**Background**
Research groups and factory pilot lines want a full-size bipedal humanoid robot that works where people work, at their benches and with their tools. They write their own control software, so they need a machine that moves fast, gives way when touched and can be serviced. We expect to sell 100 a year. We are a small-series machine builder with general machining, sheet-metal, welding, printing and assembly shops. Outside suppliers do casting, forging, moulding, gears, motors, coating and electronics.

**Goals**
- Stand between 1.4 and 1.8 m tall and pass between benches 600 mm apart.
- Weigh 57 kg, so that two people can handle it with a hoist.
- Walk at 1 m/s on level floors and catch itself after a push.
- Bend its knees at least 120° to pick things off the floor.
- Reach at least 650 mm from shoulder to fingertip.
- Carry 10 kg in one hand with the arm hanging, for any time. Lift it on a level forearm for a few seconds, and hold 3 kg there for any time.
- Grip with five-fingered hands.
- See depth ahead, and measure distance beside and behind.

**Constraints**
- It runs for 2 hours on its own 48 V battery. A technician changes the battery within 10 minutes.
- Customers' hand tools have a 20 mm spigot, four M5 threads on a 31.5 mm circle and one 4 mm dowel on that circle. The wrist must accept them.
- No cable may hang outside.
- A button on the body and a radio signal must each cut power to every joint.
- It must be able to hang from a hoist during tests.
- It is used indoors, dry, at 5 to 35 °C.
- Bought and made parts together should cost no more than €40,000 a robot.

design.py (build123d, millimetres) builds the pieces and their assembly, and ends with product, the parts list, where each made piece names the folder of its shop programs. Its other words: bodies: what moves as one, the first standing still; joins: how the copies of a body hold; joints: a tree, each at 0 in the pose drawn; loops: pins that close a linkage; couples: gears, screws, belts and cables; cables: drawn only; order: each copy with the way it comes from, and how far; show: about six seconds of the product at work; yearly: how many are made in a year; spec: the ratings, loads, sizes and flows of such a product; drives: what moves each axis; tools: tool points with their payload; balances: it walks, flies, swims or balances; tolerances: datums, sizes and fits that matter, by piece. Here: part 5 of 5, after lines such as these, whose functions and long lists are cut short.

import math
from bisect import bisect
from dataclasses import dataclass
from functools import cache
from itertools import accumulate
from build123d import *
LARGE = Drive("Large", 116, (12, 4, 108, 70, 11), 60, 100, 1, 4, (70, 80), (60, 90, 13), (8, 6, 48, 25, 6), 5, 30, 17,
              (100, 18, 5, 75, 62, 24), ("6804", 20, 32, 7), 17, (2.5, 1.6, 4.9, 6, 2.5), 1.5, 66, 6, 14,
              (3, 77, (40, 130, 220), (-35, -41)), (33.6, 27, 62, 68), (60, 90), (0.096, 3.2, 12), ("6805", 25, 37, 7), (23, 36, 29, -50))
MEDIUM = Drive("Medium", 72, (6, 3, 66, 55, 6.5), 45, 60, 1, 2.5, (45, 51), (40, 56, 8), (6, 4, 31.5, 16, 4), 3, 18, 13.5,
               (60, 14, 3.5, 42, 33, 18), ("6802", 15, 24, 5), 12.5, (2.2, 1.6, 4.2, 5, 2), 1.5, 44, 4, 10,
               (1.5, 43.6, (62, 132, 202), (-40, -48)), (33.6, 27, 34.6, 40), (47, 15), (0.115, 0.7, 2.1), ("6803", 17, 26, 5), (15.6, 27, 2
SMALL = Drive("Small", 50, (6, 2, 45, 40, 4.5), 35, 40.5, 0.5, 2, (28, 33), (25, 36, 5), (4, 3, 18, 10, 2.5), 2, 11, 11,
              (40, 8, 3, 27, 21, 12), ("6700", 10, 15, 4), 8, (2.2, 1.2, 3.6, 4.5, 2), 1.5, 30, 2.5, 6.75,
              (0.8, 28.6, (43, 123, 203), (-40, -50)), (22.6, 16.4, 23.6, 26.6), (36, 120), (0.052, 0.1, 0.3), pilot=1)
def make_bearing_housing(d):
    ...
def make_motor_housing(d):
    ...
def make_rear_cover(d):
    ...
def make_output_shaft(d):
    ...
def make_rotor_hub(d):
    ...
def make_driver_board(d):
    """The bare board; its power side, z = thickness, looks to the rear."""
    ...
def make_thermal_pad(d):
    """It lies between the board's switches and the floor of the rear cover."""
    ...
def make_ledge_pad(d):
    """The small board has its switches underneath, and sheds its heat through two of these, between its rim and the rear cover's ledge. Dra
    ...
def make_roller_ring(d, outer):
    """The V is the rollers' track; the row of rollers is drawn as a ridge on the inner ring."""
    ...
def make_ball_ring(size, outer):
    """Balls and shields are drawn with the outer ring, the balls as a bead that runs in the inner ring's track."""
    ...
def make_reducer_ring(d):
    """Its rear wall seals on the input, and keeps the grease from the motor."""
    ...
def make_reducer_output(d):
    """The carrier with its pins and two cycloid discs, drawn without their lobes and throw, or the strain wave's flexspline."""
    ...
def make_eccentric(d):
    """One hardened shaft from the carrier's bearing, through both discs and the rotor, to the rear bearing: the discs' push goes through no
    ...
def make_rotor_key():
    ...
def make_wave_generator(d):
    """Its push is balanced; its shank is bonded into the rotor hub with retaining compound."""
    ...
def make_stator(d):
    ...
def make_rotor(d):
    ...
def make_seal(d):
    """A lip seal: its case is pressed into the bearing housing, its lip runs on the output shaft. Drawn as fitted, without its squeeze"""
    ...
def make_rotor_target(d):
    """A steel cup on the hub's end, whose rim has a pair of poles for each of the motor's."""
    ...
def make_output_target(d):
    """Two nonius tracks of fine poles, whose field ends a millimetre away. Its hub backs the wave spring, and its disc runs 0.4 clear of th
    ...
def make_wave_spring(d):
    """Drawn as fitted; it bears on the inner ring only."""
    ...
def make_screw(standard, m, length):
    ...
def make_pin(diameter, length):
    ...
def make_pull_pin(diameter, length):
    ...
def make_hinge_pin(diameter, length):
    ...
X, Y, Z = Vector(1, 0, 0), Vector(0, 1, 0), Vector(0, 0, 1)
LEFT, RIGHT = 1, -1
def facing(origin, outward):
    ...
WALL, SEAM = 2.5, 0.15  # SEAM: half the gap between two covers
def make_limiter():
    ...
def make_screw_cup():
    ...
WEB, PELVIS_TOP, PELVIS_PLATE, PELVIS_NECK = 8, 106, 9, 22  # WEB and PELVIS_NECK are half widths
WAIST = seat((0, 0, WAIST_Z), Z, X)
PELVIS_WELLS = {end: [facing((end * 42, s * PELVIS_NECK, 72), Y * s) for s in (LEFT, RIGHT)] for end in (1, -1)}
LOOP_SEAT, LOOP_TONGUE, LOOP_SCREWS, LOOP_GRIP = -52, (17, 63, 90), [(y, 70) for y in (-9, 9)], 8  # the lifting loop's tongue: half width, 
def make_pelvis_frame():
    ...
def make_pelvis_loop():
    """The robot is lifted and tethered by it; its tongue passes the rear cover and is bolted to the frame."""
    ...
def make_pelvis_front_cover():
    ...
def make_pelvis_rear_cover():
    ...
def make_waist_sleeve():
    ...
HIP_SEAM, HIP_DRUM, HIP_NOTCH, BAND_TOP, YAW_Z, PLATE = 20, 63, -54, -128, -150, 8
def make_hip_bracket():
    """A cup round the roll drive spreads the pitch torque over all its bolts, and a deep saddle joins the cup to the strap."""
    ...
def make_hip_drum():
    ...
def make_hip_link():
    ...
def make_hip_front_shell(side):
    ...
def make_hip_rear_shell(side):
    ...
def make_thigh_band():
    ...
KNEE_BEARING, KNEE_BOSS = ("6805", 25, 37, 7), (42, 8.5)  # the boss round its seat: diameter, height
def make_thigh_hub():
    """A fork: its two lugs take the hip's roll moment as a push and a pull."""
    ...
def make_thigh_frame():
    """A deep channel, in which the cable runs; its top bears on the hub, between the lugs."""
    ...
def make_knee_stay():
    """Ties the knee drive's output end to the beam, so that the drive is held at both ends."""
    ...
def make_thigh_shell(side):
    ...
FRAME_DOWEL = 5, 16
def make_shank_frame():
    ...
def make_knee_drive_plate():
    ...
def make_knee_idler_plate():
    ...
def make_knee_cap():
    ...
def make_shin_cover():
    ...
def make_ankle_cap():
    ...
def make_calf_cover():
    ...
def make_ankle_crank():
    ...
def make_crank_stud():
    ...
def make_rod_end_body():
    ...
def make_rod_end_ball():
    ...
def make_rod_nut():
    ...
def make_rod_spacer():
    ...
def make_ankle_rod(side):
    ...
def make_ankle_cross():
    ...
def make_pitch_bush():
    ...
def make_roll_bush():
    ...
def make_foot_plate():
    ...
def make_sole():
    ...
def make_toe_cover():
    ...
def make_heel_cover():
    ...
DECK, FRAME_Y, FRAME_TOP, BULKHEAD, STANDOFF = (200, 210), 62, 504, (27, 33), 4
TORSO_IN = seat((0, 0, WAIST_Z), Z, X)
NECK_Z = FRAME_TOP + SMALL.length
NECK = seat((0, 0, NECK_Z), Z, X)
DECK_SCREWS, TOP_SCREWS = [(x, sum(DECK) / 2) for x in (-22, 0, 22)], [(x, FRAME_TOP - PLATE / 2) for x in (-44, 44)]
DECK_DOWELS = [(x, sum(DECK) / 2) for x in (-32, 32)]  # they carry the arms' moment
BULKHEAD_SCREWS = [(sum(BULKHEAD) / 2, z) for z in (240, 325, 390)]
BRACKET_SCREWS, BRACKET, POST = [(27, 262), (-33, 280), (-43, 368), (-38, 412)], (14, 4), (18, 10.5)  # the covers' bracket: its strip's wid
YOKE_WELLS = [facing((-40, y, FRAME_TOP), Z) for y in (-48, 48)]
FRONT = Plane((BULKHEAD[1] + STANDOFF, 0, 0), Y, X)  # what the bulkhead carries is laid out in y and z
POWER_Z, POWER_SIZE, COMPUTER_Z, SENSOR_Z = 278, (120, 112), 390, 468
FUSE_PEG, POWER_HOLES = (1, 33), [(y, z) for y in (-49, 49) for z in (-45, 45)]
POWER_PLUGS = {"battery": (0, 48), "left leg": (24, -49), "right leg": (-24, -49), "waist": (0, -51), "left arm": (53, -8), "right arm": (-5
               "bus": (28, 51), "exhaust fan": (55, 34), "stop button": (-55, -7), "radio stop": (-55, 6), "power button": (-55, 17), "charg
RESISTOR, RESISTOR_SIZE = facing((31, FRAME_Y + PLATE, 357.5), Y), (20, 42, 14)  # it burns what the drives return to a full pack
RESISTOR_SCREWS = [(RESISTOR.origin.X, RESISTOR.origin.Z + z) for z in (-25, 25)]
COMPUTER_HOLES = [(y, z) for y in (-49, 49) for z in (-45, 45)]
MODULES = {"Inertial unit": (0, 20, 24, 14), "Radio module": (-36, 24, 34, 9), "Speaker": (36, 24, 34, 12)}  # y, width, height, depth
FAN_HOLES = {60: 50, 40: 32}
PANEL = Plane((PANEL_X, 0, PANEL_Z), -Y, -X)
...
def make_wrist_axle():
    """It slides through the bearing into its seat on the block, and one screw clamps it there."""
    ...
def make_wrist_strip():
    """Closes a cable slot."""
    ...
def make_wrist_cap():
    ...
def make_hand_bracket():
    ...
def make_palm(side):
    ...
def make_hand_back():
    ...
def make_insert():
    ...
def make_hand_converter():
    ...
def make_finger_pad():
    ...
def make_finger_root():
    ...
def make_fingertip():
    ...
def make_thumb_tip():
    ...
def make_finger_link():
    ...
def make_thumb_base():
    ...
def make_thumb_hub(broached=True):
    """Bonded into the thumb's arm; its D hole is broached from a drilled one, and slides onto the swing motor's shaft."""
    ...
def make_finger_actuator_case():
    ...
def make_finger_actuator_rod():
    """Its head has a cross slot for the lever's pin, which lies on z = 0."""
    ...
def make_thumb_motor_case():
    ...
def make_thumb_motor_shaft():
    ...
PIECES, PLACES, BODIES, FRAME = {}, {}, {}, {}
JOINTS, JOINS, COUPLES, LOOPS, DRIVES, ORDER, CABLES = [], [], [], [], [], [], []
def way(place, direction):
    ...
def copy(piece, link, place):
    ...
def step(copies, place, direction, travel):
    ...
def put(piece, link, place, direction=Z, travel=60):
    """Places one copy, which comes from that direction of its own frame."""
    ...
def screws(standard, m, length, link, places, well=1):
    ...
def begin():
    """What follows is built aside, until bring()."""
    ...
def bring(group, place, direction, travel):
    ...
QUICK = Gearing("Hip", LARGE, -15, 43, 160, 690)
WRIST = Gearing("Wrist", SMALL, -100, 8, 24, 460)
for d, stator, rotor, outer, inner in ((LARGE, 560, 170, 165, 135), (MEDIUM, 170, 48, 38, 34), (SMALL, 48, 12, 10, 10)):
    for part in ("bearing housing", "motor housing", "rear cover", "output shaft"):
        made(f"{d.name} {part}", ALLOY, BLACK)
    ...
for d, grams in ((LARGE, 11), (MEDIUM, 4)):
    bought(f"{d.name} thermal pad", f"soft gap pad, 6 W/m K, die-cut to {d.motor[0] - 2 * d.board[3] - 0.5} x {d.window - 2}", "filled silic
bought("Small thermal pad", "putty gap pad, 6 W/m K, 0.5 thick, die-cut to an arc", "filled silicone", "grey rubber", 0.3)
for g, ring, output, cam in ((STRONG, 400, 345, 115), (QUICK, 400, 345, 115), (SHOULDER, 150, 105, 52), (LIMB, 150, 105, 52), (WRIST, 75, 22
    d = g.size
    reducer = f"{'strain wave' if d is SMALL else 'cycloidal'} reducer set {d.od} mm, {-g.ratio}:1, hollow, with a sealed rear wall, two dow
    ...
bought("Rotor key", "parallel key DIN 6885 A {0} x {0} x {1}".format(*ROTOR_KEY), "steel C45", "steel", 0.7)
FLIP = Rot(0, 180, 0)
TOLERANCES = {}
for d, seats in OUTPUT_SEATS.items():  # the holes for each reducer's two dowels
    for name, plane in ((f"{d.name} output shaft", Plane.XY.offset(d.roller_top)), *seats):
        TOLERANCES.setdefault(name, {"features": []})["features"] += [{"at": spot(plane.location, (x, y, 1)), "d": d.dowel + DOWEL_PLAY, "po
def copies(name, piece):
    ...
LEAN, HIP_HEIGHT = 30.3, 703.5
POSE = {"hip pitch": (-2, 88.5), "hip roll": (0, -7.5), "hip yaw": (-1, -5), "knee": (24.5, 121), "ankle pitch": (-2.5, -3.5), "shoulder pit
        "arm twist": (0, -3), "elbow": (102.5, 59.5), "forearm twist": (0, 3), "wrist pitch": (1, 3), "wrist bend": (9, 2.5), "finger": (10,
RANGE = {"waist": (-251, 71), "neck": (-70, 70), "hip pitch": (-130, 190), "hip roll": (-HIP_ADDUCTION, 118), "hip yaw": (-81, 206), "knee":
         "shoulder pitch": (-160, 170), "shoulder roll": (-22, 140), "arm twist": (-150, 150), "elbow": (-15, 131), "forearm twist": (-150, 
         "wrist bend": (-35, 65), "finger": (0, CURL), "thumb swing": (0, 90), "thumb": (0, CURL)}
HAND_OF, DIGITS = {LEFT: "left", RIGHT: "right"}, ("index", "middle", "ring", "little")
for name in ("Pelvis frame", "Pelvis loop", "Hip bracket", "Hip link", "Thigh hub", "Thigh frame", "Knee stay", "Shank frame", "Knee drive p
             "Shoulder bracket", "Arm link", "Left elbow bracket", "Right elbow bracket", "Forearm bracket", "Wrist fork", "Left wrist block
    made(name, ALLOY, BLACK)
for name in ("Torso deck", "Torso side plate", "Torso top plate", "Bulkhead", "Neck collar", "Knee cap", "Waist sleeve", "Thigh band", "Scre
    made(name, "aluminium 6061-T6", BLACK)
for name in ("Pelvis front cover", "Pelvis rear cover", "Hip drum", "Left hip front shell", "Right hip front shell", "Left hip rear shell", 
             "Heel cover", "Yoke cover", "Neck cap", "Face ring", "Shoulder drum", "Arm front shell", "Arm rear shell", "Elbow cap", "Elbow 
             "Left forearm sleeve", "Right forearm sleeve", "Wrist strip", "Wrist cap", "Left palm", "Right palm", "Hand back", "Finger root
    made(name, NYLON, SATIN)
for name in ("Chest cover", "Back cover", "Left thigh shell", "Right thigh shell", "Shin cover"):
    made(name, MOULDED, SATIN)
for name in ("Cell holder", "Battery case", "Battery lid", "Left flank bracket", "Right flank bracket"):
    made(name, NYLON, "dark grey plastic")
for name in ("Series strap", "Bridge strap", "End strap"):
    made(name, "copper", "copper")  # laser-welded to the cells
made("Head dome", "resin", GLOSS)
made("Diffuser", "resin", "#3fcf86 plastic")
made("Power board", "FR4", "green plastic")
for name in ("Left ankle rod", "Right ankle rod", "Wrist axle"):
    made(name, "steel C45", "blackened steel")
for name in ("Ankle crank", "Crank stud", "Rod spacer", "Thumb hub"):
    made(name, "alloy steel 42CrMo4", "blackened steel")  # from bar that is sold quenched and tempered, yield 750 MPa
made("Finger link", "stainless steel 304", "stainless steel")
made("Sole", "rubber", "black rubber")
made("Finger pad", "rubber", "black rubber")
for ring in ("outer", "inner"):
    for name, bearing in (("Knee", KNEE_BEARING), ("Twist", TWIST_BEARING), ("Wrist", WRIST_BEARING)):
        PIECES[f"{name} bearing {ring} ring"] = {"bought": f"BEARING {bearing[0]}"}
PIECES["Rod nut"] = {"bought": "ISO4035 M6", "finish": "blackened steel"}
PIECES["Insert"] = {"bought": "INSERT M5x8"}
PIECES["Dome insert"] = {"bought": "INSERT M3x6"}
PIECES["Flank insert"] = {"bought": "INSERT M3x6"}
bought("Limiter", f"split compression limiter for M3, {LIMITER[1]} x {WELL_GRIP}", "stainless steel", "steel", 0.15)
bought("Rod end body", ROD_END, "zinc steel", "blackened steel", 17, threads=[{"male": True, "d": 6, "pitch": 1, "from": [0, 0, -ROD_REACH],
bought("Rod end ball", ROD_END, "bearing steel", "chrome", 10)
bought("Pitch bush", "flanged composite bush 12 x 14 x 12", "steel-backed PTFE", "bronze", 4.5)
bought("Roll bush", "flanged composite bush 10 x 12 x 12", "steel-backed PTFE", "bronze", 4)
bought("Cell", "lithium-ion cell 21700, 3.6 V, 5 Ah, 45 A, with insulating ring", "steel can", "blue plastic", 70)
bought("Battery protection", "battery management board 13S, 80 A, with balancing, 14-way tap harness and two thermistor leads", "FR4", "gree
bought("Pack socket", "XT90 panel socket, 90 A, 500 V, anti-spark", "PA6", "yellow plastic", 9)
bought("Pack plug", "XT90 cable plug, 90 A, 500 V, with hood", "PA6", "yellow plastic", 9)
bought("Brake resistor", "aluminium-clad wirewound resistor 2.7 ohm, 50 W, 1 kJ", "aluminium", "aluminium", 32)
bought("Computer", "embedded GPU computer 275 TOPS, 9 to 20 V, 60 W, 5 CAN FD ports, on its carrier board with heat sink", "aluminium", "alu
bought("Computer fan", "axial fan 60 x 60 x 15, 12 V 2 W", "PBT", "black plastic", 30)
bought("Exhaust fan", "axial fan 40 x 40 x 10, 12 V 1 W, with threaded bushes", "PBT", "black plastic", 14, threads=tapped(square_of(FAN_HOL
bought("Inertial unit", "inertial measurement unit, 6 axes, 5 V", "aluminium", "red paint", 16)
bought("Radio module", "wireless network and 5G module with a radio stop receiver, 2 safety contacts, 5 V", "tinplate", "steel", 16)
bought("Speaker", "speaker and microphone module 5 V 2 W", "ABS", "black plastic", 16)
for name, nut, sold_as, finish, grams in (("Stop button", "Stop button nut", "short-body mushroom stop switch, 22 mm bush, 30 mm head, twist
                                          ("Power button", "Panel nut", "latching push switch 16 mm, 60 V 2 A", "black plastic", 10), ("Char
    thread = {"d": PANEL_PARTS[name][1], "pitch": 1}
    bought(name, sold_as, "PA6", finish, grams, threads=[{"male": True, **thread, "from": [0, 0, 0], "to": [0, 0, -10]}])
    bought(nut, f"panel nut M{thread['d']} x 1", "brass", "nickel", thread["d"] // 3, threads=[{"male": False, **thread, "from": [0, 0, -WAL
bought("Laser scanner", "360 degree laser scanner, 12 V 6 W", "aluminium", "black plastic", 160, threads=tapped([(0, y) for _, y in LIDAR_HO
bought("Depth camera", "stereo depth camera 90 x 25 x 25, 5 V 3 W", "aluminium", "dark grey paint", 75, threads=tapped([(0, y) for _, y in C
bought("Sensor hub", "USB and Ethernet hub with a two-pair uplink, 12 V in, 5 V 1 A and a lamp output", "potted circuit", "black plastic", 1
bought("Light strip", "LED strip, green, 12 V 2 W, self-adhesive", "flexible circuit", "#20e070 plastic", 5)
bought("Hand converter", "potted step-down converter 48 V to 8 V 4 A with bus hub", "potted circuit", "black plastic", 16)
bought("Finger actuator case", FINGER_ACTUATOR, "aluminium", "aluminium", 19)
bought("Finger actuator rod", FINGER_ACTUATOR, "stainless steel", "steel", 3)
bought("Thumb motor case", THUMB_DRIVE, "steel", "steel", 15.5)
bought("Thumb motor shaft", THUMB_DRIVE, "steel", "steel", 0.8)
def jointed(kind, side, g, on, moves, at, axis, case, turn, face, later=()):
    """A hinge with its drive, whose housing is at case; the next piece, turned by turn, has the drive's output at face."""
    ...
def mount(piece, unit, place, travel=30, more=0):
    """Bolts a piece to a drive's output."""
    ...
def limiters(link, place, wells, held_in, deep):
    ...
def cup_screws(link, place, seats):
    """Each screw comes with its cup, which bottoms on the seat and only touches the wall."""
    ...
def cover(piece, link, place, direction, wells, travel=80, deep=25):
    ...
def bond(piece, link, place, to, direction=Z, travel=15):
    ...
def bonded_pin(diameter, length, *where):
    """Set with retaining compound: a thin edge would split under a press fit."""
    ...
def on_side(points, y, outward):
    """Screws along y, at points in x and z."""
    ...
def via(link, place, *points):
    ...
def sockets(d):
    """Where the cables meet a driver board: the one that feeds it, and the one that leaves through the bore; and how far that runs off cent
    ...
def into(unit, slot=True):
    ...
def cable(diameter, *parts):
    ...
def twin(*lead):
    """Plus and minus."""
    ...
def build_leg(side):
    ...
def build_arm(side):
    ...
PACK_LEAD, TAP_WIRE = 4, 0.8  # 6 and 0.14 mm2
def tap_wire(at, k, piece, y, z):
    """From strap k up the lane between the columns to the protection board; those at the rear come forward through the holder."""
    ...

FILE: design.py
def build_battery(at):
    begin()
    case = put("Battery case", "torso", at)
    bond("Battery protection", "torso", at, case, -Z, 80)
    socket = put("Pack socket", "torso", at, Z, 20)
    screws("TAPPING", 2.9, 9.5, "torso", [at * Pos(y, z, PACK_DEEP + 2.5) for y, z in socket_screws()])
    begin()
    holder = put("Cell holder", "torso", at)
    pairs, cells = cell_pairs(), []
    for k, point in enumerate(cell_points()):
        cells.append(copy("Cell", "torso", at * Pos(*point, CELL_START + CELL_LONG * (k // 2 % 2)) * (FLIP if k // 2 % 2 else Location())))
        JOINS.append([cells[-1], holder, "glue"])
    step(cells, at, Z, 80)
    for k in range(-1, len(pairs)):  # strap k joins pair k to the next, on alternate ends
        ends = [i for i in (k, k + 1) if 0 <= i < len(pairs)]
        y, z = (sum(pairs[i][j] for i in ends) / len(ends) for j in (0, 1))
        piece = "End strap" if len(ends) == 1 else "Bridge strap" if y == 0 else "Series strap"
        place = at * Pos(y, z, CELL_START - STRIP if k % 2 else CELL_START + CELL_LONG) * Rot(0, 0, 180 * (piece == "Series strap" and y > 0))
        strap = put(piece, "torso", place, -Z if k % 2 else Z, 10)
        JOINS.extend([strap, cells[2 * i + j], "weld"] for i in ends for j in (0, 1))  # a pair's two cells are in parallel
        tap_wire(at, k, piece, y, z)
    bring("cell block", at, -Z, 80)
    put("Battery lid", "torso", at, -Z, 15)
    bring("battery", at, Z, 100)
    (y0, z0), (y1, z1), bay = pairs[0], pairs[-1], PACK_HALF[1] + 6
    cable(PACK_LEAD, via("torso", at, ((y0, z0 + END_TAB[1] - 2, CELL_START + 0.2), Y), ((y0, bay + 2, 17), Z), ((y0, bay + 2, 26), Z)))
    cable(PACK_LEAD, via("torso", at, ((y1, z1 + END_TAB[1] + 1, CELL_START + CELL_LONG), -Z), ((y1, bay - 24, 22), -Z), ((y1, bay - 11, 9), Y), ((y1, bay + 2, 22), Z), ((y1, bay + 2, 26), Z)))
    for k, (y, z) in enumerate(THERMISTORS):
        cable(TAP_WIRE, via("torso", at, ((y, z, CELL_LONG / 2), -Z), ((y, z, CELL_START + 2), -Z), ((y, z + 3, CELL_START - 1.5), Y), ((k - 0.5, z + 15, CELL_START - 1.5), Y), ((k - 0.5, bay - 8, CELL_START - 1.5), Y),
                            ((-6 - k, bay - 2, 12), Z), ((-6 - k, bay - 2, 26), Z)))
    twin(PACK_LEAD, way(at, X * 11), via("torso", at, ((0, PACK_HALF[1] + 10, 34), (0, 1, 1)), ((*PACK_SOCKET, 52), Z), ((*PACK_SOCKET, PACK_DEEP - SOCKET_SIZE[2]), Z)))
    screws("ISO4762", 4, 12, "torso", [at * Pos(y, z, 6) for y, z in PACK_EARS])
    JOINS.append([put("Pack plug", "torso", at, Z, 12), socket, "press"])  # held by its sprung contacts, and pulled by hand once the back cover is off


def build_torso(waist):
    at = FRAME["torso"]
    deck = mount("Torso deck", waist, at)
    for place in on_side(DECK_DOWELS, FRAME_Y, 1) + on_side(DECK_DOWELS, -FRAME_Y, -1):
        bonded_pin(*FRAME_DOWEL, "torso", at * place, deck)
    begin()
    put("Bulkhead", "torso", at)
    front = at * FRONT.location
    put("Power board", "torso", board := front * Pos(0, POWER_Z, 0), Z, 30)
    screws("ISO7380", 3, 8, "torso", [board * Pos(y, z, 1.6) for y, z in POWER_HOLES])
    put("Computer", "torso", computer := front * Pos(0, COMPUTER_Z, 0), Z, 30)
    screws("ISO7380", 3, 8, "torso", [computer * Pos(y, z, 2) for y, z in COMPUTER_HOLES])
    put("Computer fan", "torso", computer * Pos(0, 0, COMPUTER_HIGH), Z, 20)
    screws("ISO7380", 3, 20, "torso", [computer * Pos(y, z, COMPUTER_HIGH + 15) for y, z in square_of(FAN_HOLES[60])])
    for name, (y, *_) in MODULES.items():
        put(name, "torso", front * Pos(y, SENSOR_Z, 0), Z, 20)
        screws("ISO7380", 3, 8, "torso", [front * Pos(y, z, 2) for y, z in module_holes(name)])
    bring("electronics", at, Z, 30)
    put("Torso top plate", "torso", at, Z, 20)
    for s in (LEFT, RIGHT):
        put("Torso side plate", "torso", at * Pos(0, min(s, 0) * (2 * FRAME_Y + PLATE), 0), Y * s, 20)
        for points, m, length in ((DECK_SCREWS, 5, 16), (TOP_SCREWS, 4, 16), (BULKHEAD_SCREWS, 3, 14)):
            screws("ISO4762", m, length, "torso", [at * place for place in on_side(points, s * (FRAME_Y + PLATE), s)])
        begin()
        bracket = put(f"{HAND_OF[s].capitalize()} flank bracket", "torso", at)
        for plane in flank_seats(1, [s]) + flank_seats(-1, [s]):
            JOINS.append([put("Flank insert", "torso", at * plane.location, Z, 8), bracket, "press"])  # knurled, and melted in
        bring(f"{HAND_OF[s]} flank", at, Y * s, 20)
        screws("ISO7380", 3, 10, "torso", [at * place for place in on_side(BRACKET_SCREWS, s * (FRAME_Y + PLATE + BRACKET[1]), s)])
    put("Brake resistor", "torso", at, Y, 20)
    screws("ISO7380", 3, 8, "torso", [at * place for place in on_side(RESISTOR_SCREWS, RESISTOR.origin.Y + 2, 1)])
    build_battery(at * BATTERY.location)


def close_torso():
    at = FRAME["torso"]
    put("Chest cover", "torso", at, X, 130)
    cup_screws("torso", at, flank_seats(1))
    begin()
    back, panel = put("Back cover", "torso", at), at * PANEL.location
    limiters("torso", panel, [Plane((x, y, -WALL)) for x, y in square_of(FAN_HOLES[40], EXHAUST)], back, 5)
    for name, (point, thread, *_) in PANEL_PARTS.items():
        put(name, "torso", panel * Pos(*point), Z, 50)
        put("Stop button nut" if thread == 22 else "Panel nut", "torso", panel * Pos(*point), -Z, 45)
    put("Exhaust fan", "torso", panel * Pos(*EXHAUST, -WALL) * FLIP, Z, 30)
    screws("ISO7380", 3, 8, "torso", [panel * Pos(*point) for point in square_of(FAN_HOLES[40], EXHAUST)])
    bring("back", at, -X, 120)
    cup_screws("torso", at, flank_seats(-1))
    cover("Yoke cover", "torso", at, Z, YOKE_WELLS, 80)


def build_head(neck):
    at = FRAME["head"]
    mount("Neck collar", neck, at, 30)
    put("Neck cap", "head", at, Z, 30)
    begin()
    ring, brow = put("Face ring", "head", at), at * BROW.location
    bond("Sensor hub", "head", brow, ring)
    bond("Light strip", "head", at, ring, X, 40)
    bond("Diffuser", "head", at, ring, X, 40)
    for piece, x, points, direction in (("Laser scanner", LIDAR_X, LIDAR_HOLES, -X), ("Depth camera", CAMERA_X, CAMERA_HOLES, X)):
        put(piece, "head", brow * Pos(x, 0, 0), direction, 100)
        screws("ISO7380", 3, 8, "head", [brow * Pos(x, y, HEAD_PLATE) for x, y in points])
    begin()
    dome = put("Head dome", "head", at)
    for x, y in DOME_SCREWS:
        bond("Dome insert", "head", brow * Pos(x, y, HEAD_PLATE) * FLIP, dome)
    bring("dome", at, BROW.z_dir, 30)
    screws("ISO7380", 3, 10, "head", [brow * Pos(x, y, 0) * FLIP for x, y in DOME_SCREWS])
    bring("head", at, X, 100)
    screws("ISO7380", 3, 12, "head", [at * well.location * Pos(0, 0, 4) for well in CHIN_WELLS])


def plug(name, out=False):
    """A cable's end at a plug on the power board; it meets the board square."""
    y, z = POWER_PLUGS[name]
    return via("torso", FRAME["torso"] * FRONT.location, ((y, POWER_Z + z, 9), Z if out else -Z))


def computer_plug(y, row, out=False):
    return via("torso", FRAME["torso"] * FRONT.location, ((y, COMPUTER_Z + row * 44.5, 14), Z if out else -Z))


def riser(side, lane):
    """Up beside the computer, and back through the bulkhead's notch; lanes lie side by side."""
    x, y, z = 46 + 4 * lane, side * (57.5 - 2 * (lane % 2)), 446 + 4 * lane
    return via("torso", FRAME["torso"], ((x + 12, y, 345), Z), ((x, y, z - 16), Z), ((BULKHEAD[0] + 3, y - side, z), -X))

def wire_up(waist, hips, shoulders, neck):
    at, head = FRAME["torso"], FRAME["head"]
    twin(PACK_LEAD, way(at, Y * 4.4), via("torso", at * BATTERY.location, ((*PACK_SOCKET, PACK_DEEP + PLUG_LONG), Z), ((0, PACK_SOCKET[1] + 12.5, PACK_DEEP + PLUG_LONG + 13), Y), ((0, PACK_SOCKET[1] + 25, PACK_DEEP + PLUG_LONG), -Z)),
         via("torso", at, ((0, 0, 429), X), ((19, 0, 429), X), ((31.5, 0, 416.5), -Z), ((31.5, 0, 346), -Z), ((40, 0, 337.5), X), ((58, 0, 338), X), ((71, 0, 330), (0.2, 0, -1))), plug("battery"))
    _, (_, _, level), off = sockets(LARGE)
    cable(MEDIUM.cable, plug("waist", True), via("torso", at, ((62, 0, 224), (0, 0, -1)), ((46, 0, 215), -X), ((20, 0, 215), -X), ((off, 0, 200), -Z)),
          via("pelvis", waist["case"], ((off, 0, level + off + LARGE.reach), -Z), ((-LARGE.reach, 0, level), -X)))
    for side in (LEFT, RIGHT):  # each leg's cable passes the waist drive without a plug
        y = side * (LARGE.cable + MEDIUM.cable + 0.4) / 2
        cable(LARGE.cable, plug(f"{HAND_OF[side]} leg", True), via("torso", at, ((68, side * 16, 222), (0, -side * 0.3, -1)), ((46, side * 10, 216), -X), ((18, y, 218), -X), ((-0.5, y, 199), -Z)),
              via("pelvis", FRAME["pelvis"], ((-0.5, y, PELVIS_TOP), -Z), ((0, side * 4, 80), -Z)), into(hips[side]))
        cable(MEDIUM.cable, plug(f"{HAND_OF[side]} arm", True), riser(side, 0), via("torso", at, ((10, side * 58, 444), (-1, side * 0.6, 0))), into(shoulders[side], False))
    cable(SMALL.cable, plug("neck", True), riser(LEFT, 1), via("torso", at, ((12, 16, 478), (-0.1, -1, 1)), ((8, 2, 498), Z)), into(neck, False))
    for lane, (name, (point, _, _, _, deep)) in enumerate(PANEL_PARTS.items(), 1):
        cable(2.5, plug(name.lower(), True), riser(RIGHT, lane), via("torso", at * PANEL.location, ((*point, -deep), Z)))
    cable(2.5, plug("exhaust fan", True), riser(LEFT, 2), via("torso", at * PANEL.location, ((EXHAUST[0] - 12, -19, -WALL - 10), Z)))
    cable(4, plug("brake resistor", True), via("torso", at, ((55, 59, 262), (-0.2, 0.5, 1)), ((46, 72, 300), (-0.3, 0.3, 1)), ((RESISTOR.origin.X + 5, FRAME_Y + PLATE + 8, RESISTOR.origin.Z - RESISTOR_SIZE[1] / 2), Z)))
    cable(2.5, plug("radio stop", True), via("torso", at, ((72, -52, 345), Z), ((66, -50, 440), Z)), via("torso", at * FRONT.location, ((MODULES["Radio module"][0], SENSOR_Z + 6, MODULES["Radio module"][3]), -Z)))
    cable(4, plug("computer", True), computer_plug(-22, -1))
    cable(3, plug("bus", True), computer_plug(22, -1))
    for name, (y, _, _, deep) in MODULES.items():
        cable(3, computer_plug(y * 0.8, 1, True), via("torso", at * FRONT.location, ((y, SENSOR_Z - 6, deep), -Z)))
    cable(2.5, computer_plug(-12, 1, True), via("torso", at * FRONT.location, ((-12, COMPUTER_Z + 30, COMPUTER_HIGH + 8), -Y)))
    mid, wide, deep = sum(RING_X) / 2, RING[0] - RING_THICK + 2, RING[1] - RING_THICK + 2
    groove = [((mid, wide * math.sin(a), RING_TOP - deep * math.cos(a)), (0, wide * math.cos(a), deep * math.sin(a))) for a in map(math.radians, range(10, 91, 20))]
    brow, (x0, x1, y0, y1), level = head * BROW.location, SENSOR_HUB, HEAD_PLATE + 5
    cable(HEAD_CABLE, computer_plug(14, 1, True), via("torso", at, ((56, 50, 446), (-0.3, 1, 0.5)), ((BULKHEAD[0] + 3, 53, 459), -X), ((0, 18, 476), (-0.3, -1, 1)), ((0, 0, 500), Z)),
          via("head", head, ((0, 0, NECK_Z + 12), Z), ((20, 0, CHIN_HOLE), X), ((38, 0, CHIN_HOLE + 1), X), *groove), via("head", brow, ((20, 46, 14), (-0.2, -1, 0)), ((x1 - 6, y1, level + 2), (0, -1, -0.3))))
    for x, start in ((LIDAR_X, x0 + 5), (CAMERA_X, x1 - 5)):
        cable(3, via("head", brow, ((start, y0 + 8, level + 5), Z), (((start + x) / 2, 9, 26), (x - start, -18, 0)), ((x, 0, 12), -Z), ((x, 0, 0), -Z)))
    twin(1.2, way(head, X * 1.2), via("head", brow, ((8, y0, level), -Y), ((25, -36, 16), -Y)), via("head", head, ((mid, -wide, RING_TOP), -Z), ((mid, 2 - wide, RING_TOP - 12), (0, 0.3, -1))))


def strike(seconds, pose):
    move = {}
    for kind in RANGE:
        drawn = POSE.get(kind, (0, 0))
        for side, angle, start in zip(HAND_OF.values(), pose.get(kind, drawn), drawn):
            for digit in DIGITS if kind == "finger" else [""]:
                move[kind if kind in ("waist", "neck") else " ".join(filter(None, (side, digit, kind)))] = angle - start
    return {"move": move, "seconds": seconds}


OTHER_STRIDE = {kind: angles[::-1] for kind, angles in POSE.items()}
PASSING = {"hip pitch": (40, 40), "hip roll": (4, 4), "knee": (115, 115), "shoulder pitch": (0, 0), "shoulder roll": (38, 38), "elbow": (90, 90), "thumb swing": (25, 25)}
REACHING = {"waist": (25, 25), "neck": (40, 40), "hip pitch": (95, 95), "hip roll": (22, 22), "hip yaw": (25, 25), "knee": (115, 115), "ankle pitch": (25, -25), "ankle roll": (10, 10), "shoulder pitch": (75, 75),
            "shoulder roll": (35, 35), "arm twist": (-40, -40), "elbow": (50, 50), "forearm twist": (70, 70), "wrist pitch": (20, 20), "wrist bend": (-25, -25), "finger": (0, 0), "thumb swing": (30, 30), "thumb": (0, 0)}
GRASPING = {**REACHING, "waist": (-25, -25), "neck": (-40, -40), "ankle roll": (-10, -10), "forearm twist": (0, 0), "wrist pitch": (-15, -15), "wrist bend": (35, 35), "finger": (40, 40), "thumb swing": (85, 85), "thumb": (20, 20)}
TOOLS = []
FRAME["pelvis"] = Pos(0, 0, HIP_HEIGHT) * Rot(0, LEAN, 0)
put("Pelvis frame", "pelvis", FRAME["pelvis"])
waist = jointed("waist", None, QUICK, "pelvis", "torso", (0, 0, 0), Z, FRAME["pelvis"] * WAIST.location, Location(), TORSO_IN)
bond("Waist sleeve", "pelvis", FRAME["pelvis"], waist["barrel"], Z, 90)
hips = {side: build_leg(side) for side in (LEFT, RIGHT)}
for end, piece in ((1, "Pelvis front cover"), (-1, "Pelvis rear cover")):
    cover(piece, "pelvis", FRAME["pelvis"], X * end, PELVIS_WELLS[end], 70)
put("Pelvis loop", "pelvis", FRAME["pelvis"], -X, 30)
screws("ISO4762", 6, 20, "pelvis", [FRAME["pelvis"] * facing((LOOP_SEAT - LOOP_GRIP, y, z), -X).location for y, z in LOOP_SCREWS], 10)
build_torso(waist)
neck = jointed("neck", None, WRIST, "torso", "head", (0, 0, 0), Z, FRAME["torso"] * NECK.location, Location(), NECK)
shoulders = {side: build_arm(side) for side in (LEFT, RIGHT)}
close_torso()
build_head(neck)
wire_up(waist, hips, shoulders, neck)


if __name__ == "__main__":
    assembly = Compound(children=[
        *copies("Pelvis frame", make_pelvis_frame()),  # Pelvis frame
        *copies("Large bearing housing", make_bearing_housing(LARGE)),  # Large bearing housing
        *copies("Large roller bearing outer ring", make_roller_ring(LARGE, True)),  # Large roller bearing outer ring
        *copies("Large roller bearing inner ring", make_roller_ring(LARGE, False)),  # Large roller bearing inner ring
        *copies("Large lip seal", make_seal(LARGE)),  # Large lip seal
        *copies("Large output shaft", make_output_shaft(LARGE)),  # Large output shaft
        *copies("Hip reducer ring", make_reducer_ring(LARGE)),  # Hip reducer ring
        *copies("Hip reducer output", make_reducer_output(LARGE)),  # Hip reducer output
        *copies("Large rotor hub", make_rotor_hub(LARGE)),  # Large rotor hub
        *copies("Large rotor", make_rotor(LARGE)),  # Large rotor
        *copies("Rotor key", make_rotor_key()),  # Rotor key
        *copies("Large rotor bearing outer ring", make_ball_ring(LARGE.ball[1:], True)),  # Large rotor bearing outer ring
        *copies("Large rotor bearing inner ring", make_ball_ring(LARGE.ball[1:], False)),  # Large rotor bearing inner ring
        *copies("Hip reducer input", make_eccentric(LARGE)),  # Hip reducer input
        *copies("Hip reducer bearing outer ring", make_ball_ring(LARGE.nose_ball[1:], True)),  # Hip reducer bearing outer ring
        *copies("Hip reducer bearing inner ring", make_ball_ring(LARGE.nose_ball[1:], False)),  # Hip reducer bearing inner ring
        *copies("Large rotor encoder ring", make_rotor_target(LARGE)),  # Large rotor encoder ring
        *copies("Large wave spring", make_wave_spring(LARGE)),  # Large wave spring
        *copies("Large output encoder ring", make_output_target(LARGE)),  # Large output encoder ring
        *copies("Large motor housing", make_motor_housing(LARGE)),  # Large motor housing
        *copies("Large stator", make_stator(LARGE)),  # Large stator
        *copies("Large rear cover", make_rear_cover(LARGE)),  # Large rear cover
        *copies("Large thermal pad", make_thermal_pad(LARGE)),  # Large thermal pad
        *copies("Large driver board", make_driver_board(LARGE)),  # Large driver board
        *copies("Waist sleeve", make_waist_sleeve()),  # Waist sleeve
        *copies("Knee reducer ring", make_reducer_ring(LARGE)),  # Knee reducer ring
        *copies("Knee reducer output", make_reducer_output(LARGE)),  # Knee reducer output
        *copies("Knee reducer input", make_eccentric(LARGE)),  # Knee reducer input
        *copies("Knee reducer bearing outer ring", make_ball_ring(LARGE.nose_ball[1:], True)),  # Knee reducer bearing outer ring
        *copies("Knee reducer bearing inner ring", make_ball_ring(LARGE.nose_ball[1:], False)),  # Knee reducer bearing inner ring
        *copies("Hip bracket", make_hip_bracket()),  # Hip bracket
        *copies("Hip drum", make_hip_drum()),  # Hip drum
        *copies("Hip link", make_hip_link()),  # Hip link
        *copies("Thigh band", make_thigh_band()),  # Thigh band
        *copies("Left hip front shell", make_hip_front_shell(LEFT)),  # Left hip front shell
        *copies("Left hip rear shell", make_hip_rear_shell(LEFT)),  # Left hip rear shell
        *copies("Thigh hub", make_thigh_hub()),  # Thigh hub
        *copies("Thigh frame", make_thigh_frame()),  # Thigh frame
        *copies("Knee stay", make_knee_stay()),  # Knee stay
        *copies("Left thigh shell", make_thigh_shell(LEFT)),  # Left thigh shell
        *copies("Limiter", make_limiter()),  # Limiter
        *copies("Right thigh shell", make_thigh_shell(RIGHT)),  # Right thigh shell
        *copies("Knee drive plate", make_knee_drive_plate()),  # Knee drive plate
        *copies("Shank frame", make_shank_frame()),  # Shank frame
        *copies("Medium bearing housing", make_bearing_housing(MEDIUM)),  # Medium bearing housing
        *copies("Medium roller bearing outer ring", make_roller_ring(MEDIUM, True)),  # Medium roller bearing outer ring
        *copies("Medium roller bearing inner ring", make_roller_ring(MEDIUM, False)),  # Medium roller bearing inner ring
        *copies("Medium lip seal", make_seal(MEDIUM)),  # Medium lip seal
        *copies("Medium output shaft", make_output_shaft(MEDIUM)),  # Medium output shaft
        *copies("Limb reducer ring", make_reducer_ring(MEDIUM)),  # Limb reducer ring
        *copies("Limb reducer output", make_reducer_output(MEDIUM)),  # Limb reducer output
        *copies("Medium rotor hub", make_rotor_hub(MEDIUM)),  # Medium rotor hub
        *copies("Medium rotor", make_rotor(MEDIUM)),  # Medium rotor
        *copies("Medium rotor bearing outer ring", make_ball_ring(MEDIUM.ball[1:], True)),  # Medium rotor bearing outer ring
        *copies("Medium rotor bearing inner ring", make_ball_ring(MEDIUM.ball[1:], False)),  # Medium rotor bearing inner ring
        *copies("Limb reducer input", make_eccentric(MEDIUM)),  # Limb reducer input
        *copies("Limb reducer bearing outer ring", make_ball_ring(MEDIUM.nose_ball[1:], True)),  # Limb reducer bearing outer ring
        *copies("Limb reducer bearing inner ring", make_ball_ring(MEDIUM.nose_ball[1:], False)),  # Limb reducer bearing inner ring
        *copies("Medium rotor encoder ring", make_rotor_target(MEDIUM)),  # Medium rotor encoder ring
        *copies("Medium wave spring", make_wave_spring(MEDIUM)),  # Medium wave spring
        *copies("Medium output encoder ring", make_output_target(MEDIUM)),  # Medium output encoder ring
        *copies("Medium motor housing", make_motor_housing(MEDIUM)),  # Medium motor housing
        *copies("Medium stator", make_stator(MEDIUM)),  # Medium stator
        *copies("Medium rear cover", make_rear_cover(MEDIUM)),  # Medium rear cover
        *copies("Medium thermal pad", make_thermal_pad(MEDIUM)),  # Medium thermal pad
        *copies("Small thermal pad", make_ledge_pad(SMALL)),  # Small thermal pad
        *copies("Medium driver board", make_driver_board(MEDIUM)),  # Medium driver board
        *copies("Ankle cross", make_ankle_cross()),  # Ankle cross
        *copies("Pitch bush", make_pitch_bush()),  # Pitch bush
        *copies("Roll bush", make_roll_bush()),  # Roll bush
        *copies("Foot plate", make_foot_plate()),  # Foot plate
        *copies("Heel cover", make_heel_cover()),  # Heel cover
        *copies("Rod spacer", make_rod_spacer()),  # Rod spacer
        *copies("Ankle crank", make_ankle_crank()),  # Ankle crank
        *copies("Crank stud", make_crank_stud()),  # Crank stud
        *copies("Left ankle rod", make_ankle_rod(LEFT)),  # Left ankle rod
        *copies("Rod end body", make_rod_end_body()),  # Rod end body
        *copies("Rod end ball", make_rod_end_ball()),  # Rod end ball
        *copies("Rod nut", make_rod_nut()),  # Rod nut
        *copies("Right ankle rod", make_ankle_rod(RIGHT)),  # Right ankle rod
        *copies("Knee idler plate", make_knee_idler_plate()),  # Knee idler plate
        *copies("Knee bearing outer ring", make_ball_ring(KNEE_BEARING[1:], True)),  # Knee bearing outer ring
        *copies("Knee bearing inner ring", make_ball_ring(KNEE_BEARING[1:], False)),  # Knee bearing inner ring
        *copies("Shin cover", make_shin_cover()),  # Shin cover
        *copies("Screw cup", make_screw_cup()),  # Screw cup
        *copies("Calf cover", make_calf_cover()),  # Calf cover
        *copies("Toe cover", make_toe_cover()),  # Toe cover
        *copies("Sole", make_sole()),  # Sole
        *copies("Ankle cap", make_ankle_cap()),  # Ankle cap
        *copies("Knee cap", make_knee_cap()),  # Knee cap
        *copies("Right hip front shell", make_hip_front_shell(RIGHT)),  # Right hip front shell
        *copies("Right hip rear shell", make_hip_rear_shell(RIGHT)),  # Right hip rear shell
        *copies("Pelvis front cover", make_pelvis_front_cover()),  # Pelvis front cover
        *copies("Pelvis rear cover", make_pelvis_rear_cover()),  # Pelvis rear cover
        *copies("Pelvis loop", make_pelvis_loop()),  # Pelvis loop
        *copies("Torso deck", make_torso_deck()),  # Torso deck
        *copies("Bulkhead", make_bulkhead()),  # Bulkhead
        *copies("Power board", make_power_board()),  # Power board
        *copies("Computer", make_computer()),  # Computer
        *copies("Computer fan", make_computer_fan()),  # Computer fan
        *copies("Inertial unit", make_inertial_unit()),  # Inertial unit
        *copies("Radio module", make_radio_module()),  # Radio module
        *copies("Speaker", make_speaker()),  # Speaker
        *copies("Torso top plate", make_torso_top_plate()),  # Torso top plate
        *copies("Torso side plate", make_torso_side_plate()),  # Torso side plate
        *copies("Left flank bracket", make_flank_bracket(LEFT)),  # Left flank bracket
        *copies("Right flank bracket", make_flank_bracket(RIGHT)),  # Right flank bracket
        *copies("Flank insert", make_dome_insert()),  # Flank insert
        *copies("Brake resistor", make_brake_resistor()),  # Brake resistor
        *copies("Battery case", make_battery_case()),  # Battery case
        *copies("Battery protection", make_battery_protection()),  # Battery protection
        *copies("Pack socket", make_pack_socket()),  # Pack socket
        *copies("Pack plug", make_pack_plug()),  # Pack plug
        *copies("Cell holder", make_cell_holder()),  # Cell holder
        *copies("Cell", make_cell()),  # Cell
        *copies("End strap", make_end_strap()),  # End strap
        *copies("Series strap", make_series_strap()),  # Series strap
        *copies("Bridge strap", make_bridge_strap()),  # Bridge strap
        *copies("Battery lid", make_battery_lid()),  # Battery lid
        *copies("Small bearing housing", make_bearing_housing(SMALL)),  # Small bearing housing
        *copies("Small roller bearing outer ring", make_roller_ring(SMALL, True)),  # Small roller bearing outer ring
        *copies("Small roller bearing inner ring", make_roller_ring(SMALL, False)),  # Small roller bearing inner ring
        *copies("Small lip seal", make_seal(SMALL)),  # Small lip seal
        *copies("Small output shaft", make_output_shaft(SMALL)),  # Small output shaft
        *copies("Wrist reducer ring", make_reducer_ring(SMALL)),  # Wrist reducer ring
        *copies("Wrist reducer output", make_reducer_output(SMALL)),  # Wrist reducer output
        *copies("Small rotor hub", make_rotor_hub(SMALL)),  # Small rotor hub
        *copies("Small rotor", make_rotor(SMALL)),  # Small rotor
        *copies("Small rotor bearing outer ring", make_ball_ring(SMALL.ball[1:], True)),  # Small rotor bearing outer ring
        *copies("Small rotor bearing inner ring", make_ball_ring(SMALL.ball[1:], False)),  # Small rotor bearing inner ring
        *copies("Wrist reducer input", make_wave_generator(SMALL)),  # Wrist reducer input
        *copies("Small rotor encoder ring", make_rotor_target(SMALL)),  # Small rotor encoder ring
        *copies("Small wave spring", make_wave_spring(SMALL)),  # Small wave spring
        *copies("Small output encoder ring", make_output_target(SMALL)),  # Small output encoder ring
        *copies("Small motor housing", make_motor_housing(SMALL)),  # Small motor housing
        *copies("Small stator", make_stator(SMALL)),  # Small stator
        *copies("Small rear cover", make_rear_cover(SMALL)),  # Small rear cover
        *copies("Small driver board", make_driver_board(SMALL)),  # Small driver board
        *copies("Shoulder reducer ring", make_reducer_ring(MEDIUM)),  # Shoulder reducer ring
        *copies("Shoulder reducer output", make_reducer_output(MEDIUM)),  # Shoulder reducer output
        *copies("Shoulder reducer input", make_eccentric(MEDIUM)),  # Shoulder reducer input
        *copies("Shoulder reducer bearing outer ring", make_ball_ring(MEDIUM.nose_ball[1:], True)),  # Shoulder reducer bearing outer ring
        *copies("Shoulder reducer bearing inner ring", make_ball_ring(MEDIUM.nose_ball[1:], False)),  # Shoulder reducer bearing inner ring
        *copies("Shoulder bracket", make_shoulder_bracket()),  # Shoulder bracket
        *copies("Shoulder drum", make_shoulder_drum()),  # Shoulder drum
        *copies("Arm link", make_arm_link()),  # Arm link
        *copies("Arm front shell", make_arm_front_shell()),  # Arm front shell
        *copies("Arm rear shell", make_arm_rear_shell()),  # Arm rear shell
        *copies("Left elbow bracket", make_elbow_bracket(LEFT)),  # Left elbow bracket
        *copies("Elbow front shell", make_elbow_front_shell()),  # Elbow front shell
        *copies("Elbow rear shell", make_elbow_rear_shell()),  # Elbow rear shell
        *copies("Elbow cap", make_elbow_cap()),  # Elbow cap
        *copies("Forearm bracket", make_forearm_bracket()),  # Forearm bracket
        *copies("Left forearm sleeve", make_forearm_sleeve(LEFT)),  # Left forearm sleeve
        *copies("Wrist fork", make_wrist_fork()),  # Wrist fork
        *copies("Twist bearing outer ring", make_ball_ring(TWIST_BEARING[1:], True)),  # Twist bearing outer ring
        *copies("Twist bearing inner ring", make_ball_ring(TWIST_BEARING[1:], False)),  # Twist bearing inner ring
        *copies("Left wrist block", make_wrist_block(LEFT)),  # Left wrist block
        *copies("Wrist strip", make_wrist_strip()),  # Wrist strip
        *copies("Wrist bearing outer ring", make_ball_ring(WRIST_BEARING[1:], True)),  # Wrist bearing outer ring
        *copies("Wrist bearing inner ring", make_ball_ring(WRIST_BEARING[1:], False)),  # Wrist bearing inner ring
        *copies("Wrist axle", make_wrist_axle()),  # Wrist axle
        *copies("Wrist cap", make_wrist_cap()),  # Wrist cap
        *copies("Left palm", make_palm(LEFT)),  # Left palm
        *copies("Insert", make_insert()),  # Insert
        *copies("Hand converter", make_hand_converter()),  # Hand converter
        *copies("Thumb motor case", make_thumb_motor_case()),  # Thumb motor case
        *copies("Thumb motor shaft", make_thumb_motor_shaft()),  # Thumb motor shaft
        *copies("Thumb base", make_thumb_base()),  # Thumb base
        *copies("Thumb hub", make_thumb_hub()),  # Thumb hub
        *copies("Thumb tip", make_thumb_tip()),  # Thumb tip
        *copies("Finger pad", make_finger_pad()),  # Finger pad
        *copies("Finger actuator case", make_finger_actuator_case()),  # Finger actuator case
        *copies("Finger actuator rod", make_finger_actuator_rod()),  # Finger actuator rod
        *copies("Finger root", make_finger_root()),  # Finger root
        *copies("Fingertip", make_fingertip()),  # Fingertip
        *copies("Finger link", make_finger_link()),  # Finger link
        *copies("Hand back", make_hand_back()),  # Hand back
        *copies("Hand bracket", make_hand_bracket()),  # Hand bracket
        *copies("Right elbow bracket", make_elbow_bracket(RIGHT)),  # Right elbow bracket
        *copies("Right forearm sleeve", make_forearm_sleeve(RIGHT)),  # Right forearm sleeve
        *copies("Right wrist block", make_wrist_block(RIGHT)),  # Right wrist block
        *copies("Right palm", make_palm(RIGHT)),  # Right palm
        *copies("Chest cover", make_chest_cover()),  # Chest cover
        *copies("Back cover", make_back_cover()),  # Back cover
        *copies("Stop button", make_stop_button()),  # Stop button
        *copies("Stop button nut", make_stop_button_nut()),  # Stop button nut
        *copies("Power button", make_power_button()),  # Power button
        *copies("Panel nut", make_panel_nut()),  # Panel nut
        *copies("Charging socket", make_charging_socket()),  # Charging socket
        *copies("Exhaust fan", make_exhaust_fan()),  # Exhaust fan
        *copies("Yoke cover", make_yoke_cover()),  # Yoke cover
        *copies("Neck collar", make_neck_collar()),  # Neck collar
        *copies("Neck cap", make_neck_cap()),  # Neck cap
        *copies("Face ring", make_face_ring()),  # Face ring
        *copies("Sensor hub", make_sensor_hub()),  # Sensor hub
        *copies("Light strip", make_light_strip()),  # Light strip
        *copies("Diffuser", make_diffuser()),  # Diffuser
        *copies("Laser scanner", make_laser_scanner()),  # Laser scanner
        *copies("Depth camera", make_depth_camera()),  # Depth camera
        *copies("Head dome", make_head_dome()),  # Head dome
        *copies("Dome insert", make_dome_insert()),  # Dome insert
        *copies("Pan screw M2.5x6", make_screw("ISO7045", 2.5, 6)),  # Pan screw M2.5x6
        *copies("Cap screw M4x60", make_screw("ISO4762", 4, 60)),  # Cap screw M4x60
        *copies("Cap screw M4x70", make_screw("ISO4762", 4, 70)),  # Cap screw M4x70
        *copies("Cap screw M4x75", make_screw("ISO4762", 4, 75)),  # Cap screw M4x75
        *copies("Cap screw M6x25", make_screw("ISO4762", 6, 25)),  # Cap screw M6x25
        *copies("Button screw M3x8", make_screw("ISO7380", 3, 8)),  # Button screw M3x8
        *copies("Button screw M3x6", make_screw("ISO7380", 3, 6)),  # Button screw M3x6
        *copies("Cap screw M6x20", make_screw("ISO4762", 6, 20)),  # Cap screw M6x20
        *copies("Pin 5x16", make_pin(5, 16)),  # Pin 5x16
        *copies("Pin 4x60", make_pin(4, 60)),  # Pin 4x60
        *copies("Pin 3x47", make_pin(3, 47)),  # Pin 3x47
        *copies("Pin 2x36", make_pin(2, 36)),  # Pin 2x36
        *copies("Pin 4x12", make_pin(4, 12)),  # Pin 4x12
        *copies("Pan screw M2x5", make_screw("ISO7045", 2, 5)),  # Pan screw M2x5
        *copies("Cap screw M3x45", make_screw("ISO4762", 3, 45)),  # Cap screw M3x45
        *copies("Cap screw M3x55", make_screw("ISO4762", 3, 55)),  # Cap screw M3x55
        *copies("Pin 12x60", make_pull_pin(12, 60)),  # Pin 12x60
        *copies("Pin 10x50", make_pull_pin(10, 50)),  # Pin 10x50
        *copies("Cap screw M4x16", make_screw("ISO4762", 4, 16)),  # Cap screw M4x16
        *copies("Pin 8x28", make_pull_pin(8, 28)),  # Pin 8x28
        *copies("Button screw M5x8", make_screw("ISO7380", 5, 8)),  # Button screw M5x8
        *copies("Button screw M5x16", make_screw("ISO7380", 5, 16)),  # Button screw M5x16
        *copies("Button screw M6x8", make_screw("ISO7380", 6, 8)),  # Button screw M6x8
        *copies("Cap screw M5x20", make_screw("ISO4762", 5, 20)),  # Cap screw M5x20
        *copies("Tapping screw 2.9x9.5", make_screw("TAPPING", 2.9, 9.5)),  # Tapping screw 2.9x9.5
        *copies("Button screw M3x12", make_screw("ISO7380", 3, 12)),  # Button screw M3x12
        *copies("Button screw M3x20", make_screw("ISO7380", 3, 20)),  # Button screw M3x20
        *copies("Cap screw M5x16", make_screw("ISO4762", 5, 16)),  # Cap screw M5x16
        *copies("Cap screw M3x14", make_screw("ISO4762", 3, 14)),  # Cap screw M3x14
        *copies("Cap screw M4x12", make_screw("ISO4762", 4, 12)),  # Cap screw M4x12
        *copies("Cap screw M2x35", make_screw("ISO4762", 2, 35)),  # Cap screw M2x35
        *copies("Cap screw M2x40", make_screw("ISO4762", 2, 40)),  # Cap screw M2x40
        *copies("Cap screw M4x25", make_screw("ISO4762", 4, 25)),  # Cap screw M4x25
        *copies("Cap screw M3x10", make_screw("ISO4762", 3, 10)),  # Cap screw M3x10
        *copies("Pin 2x14", make_hinge_pin(2, 14)),  # Pin 2x14
        *copies("Pin 2.5x20", make_hinge_pin(2.5, 20)),  # Pin 2.5x20
        *copies("Pin 2x20", make_hinge_pin(2, 20)),  # Pin 2x20
        *copies("Pin 3x20", make_hinge_pin(3, 20)),  # Pin 3x20
        *copies("Pin 2x8", make_hinge_pin(2, 8)),  # Pin 2x8
        *copies("Pin 2.5x14", make_hinge_pin(2.5, 14)),  # Pin 2.5x14
        *copies("Pin 2.5x80", make_hinge_pin(2.5, 80)),  # Pin 2.5x80
        *copies("Pin 2x80", make_hinge_pin(2, 80)),  # Pin 2x80
        *copies("Cap screw M5x10", make_screw("ISO4762", 5, 10)),  # Cap screw M5x10
        *copies("Button screw M3x10", make_screw("ISO7380", 3, 10)),  # Button screw M3x10
    ])

product = {
    "name": "Lumos humanoid robot",
    "yearly": 100,

    "pieces": PIECES, "bodies": BODIES, "joins": JOINS, "joints": JOINTS, "loops": LOOPS, "couples": COUPLES, "drives": DRIVES, "tools": TOOLS,
    # Pack: 13 x 2 cells, 48 V (54.6 V full), 10 Ah, 80 A for seconds, on 6 mm2 leads to a socket in its rear face; the power board's lead is laid before the computer goes on, and plugs in there from the back. Its protection board reads and balances all 14 taps, and reads two thermistors; it is charged through the socket in the back.
    # Drive rail, 48 V: 40 A slow fuse, then two contactors in series. Each coil is fed through a contact of its own in the stop button and one in the radio stop, so either cuts every drive and leaves the computer on.
    #   The coils hold themselves from the rail: after a stop it stays dead until the computer precharges it. Above 57 V a chopper switches the brake resistor across it.
    #   each leg, 30 A fuse, 6 mm cable (2 x 3.3 mm2): hip pitch, roll, yaw and knee (large drivers, 33 A rated and 125 A peak in the phases); a 10 A fuse on the knee's board, and 4 mm cable (2 x 1.3 mm2) on to both ankle cranks (medium drivers)
    #   waist, 15 A fuse, 4 mm cable: one large driver
    #   each arm, 10 A fuse, 4 mm cable: shoulder pitch, roll, twist and elbow (medium drivers, 6 and 18 A); a 3 A fuse on the elbow's board, and 2.5 mm cable (2 x 0.35 mm2) on to forearm twist, wrist pitch and bend (small drivers, 2 and 6 A) and the hand's converter
    #   neck, 3 A fuse, 2.5 mm cable: one small driver
    #   A driver takes from the rail only the power that its motor gives and loses, 40, 10 or 3 A at most, so it gives its peak torque at low speed only; the computer keeps each branch's mean under its fuse.
    #   Five CAN FD buses (legs, arms, and waist with neck) run in these cables, each as one line with 120 ohm at its two ends: on the power board for the limbs, and behind a solder jumper that is bridged on each chain's last driver. A driver reads its own two encoder rings and the stator's thermistor; the drives have no brakes.
    #   Along the limbs a cable is loose ETFE wires in a braided sleeve, which guards it in bores and slots. It twists in the hollow shafts, and its plug goes in before the next drive is seated; drawn without that slack
    # 19 V 5 A, from the power board, behind the power button: computer, 60 W, and its 5 V 3 A for inertial unit, radio module and speaker; 4.1 A in all.
    # 12 V 3 A, likewise: contactor coils, both fans, and through the head cable the sensor hub with laser scanner, depth camera and light strip; 1.8 A in all.
    # 8 V 4 A, from each hand's converter: five finger actuators and the thumb's motor, each with its own driver and encoder. Their leads have three cores: 8 V, ground, and a half-duplex data line to the converter's hub, which is the last node of the arm's bus.
    "cables": CABLES,
    "order": ORDER,
    "tolerances": TOLERANCES,
    "balances": True,
    "show": [{"light": True, "seconds": 0.3}, strike(0.6, PASSING), strike(0.6, OTHER_STRIDE), strike(0.6, PASSING), strike(1.4, REACHING), strike(1.4, GRASPING), strike(1, PASSING), strike(0.6, POSE)],
    "spec": {"grams": 57000, "volts": 48, "run_hours": 2, "mates": [["Hand bracket-1", "PCD 31.5"], ["Hand bracket-2", "PCD 31.5"]]},
}
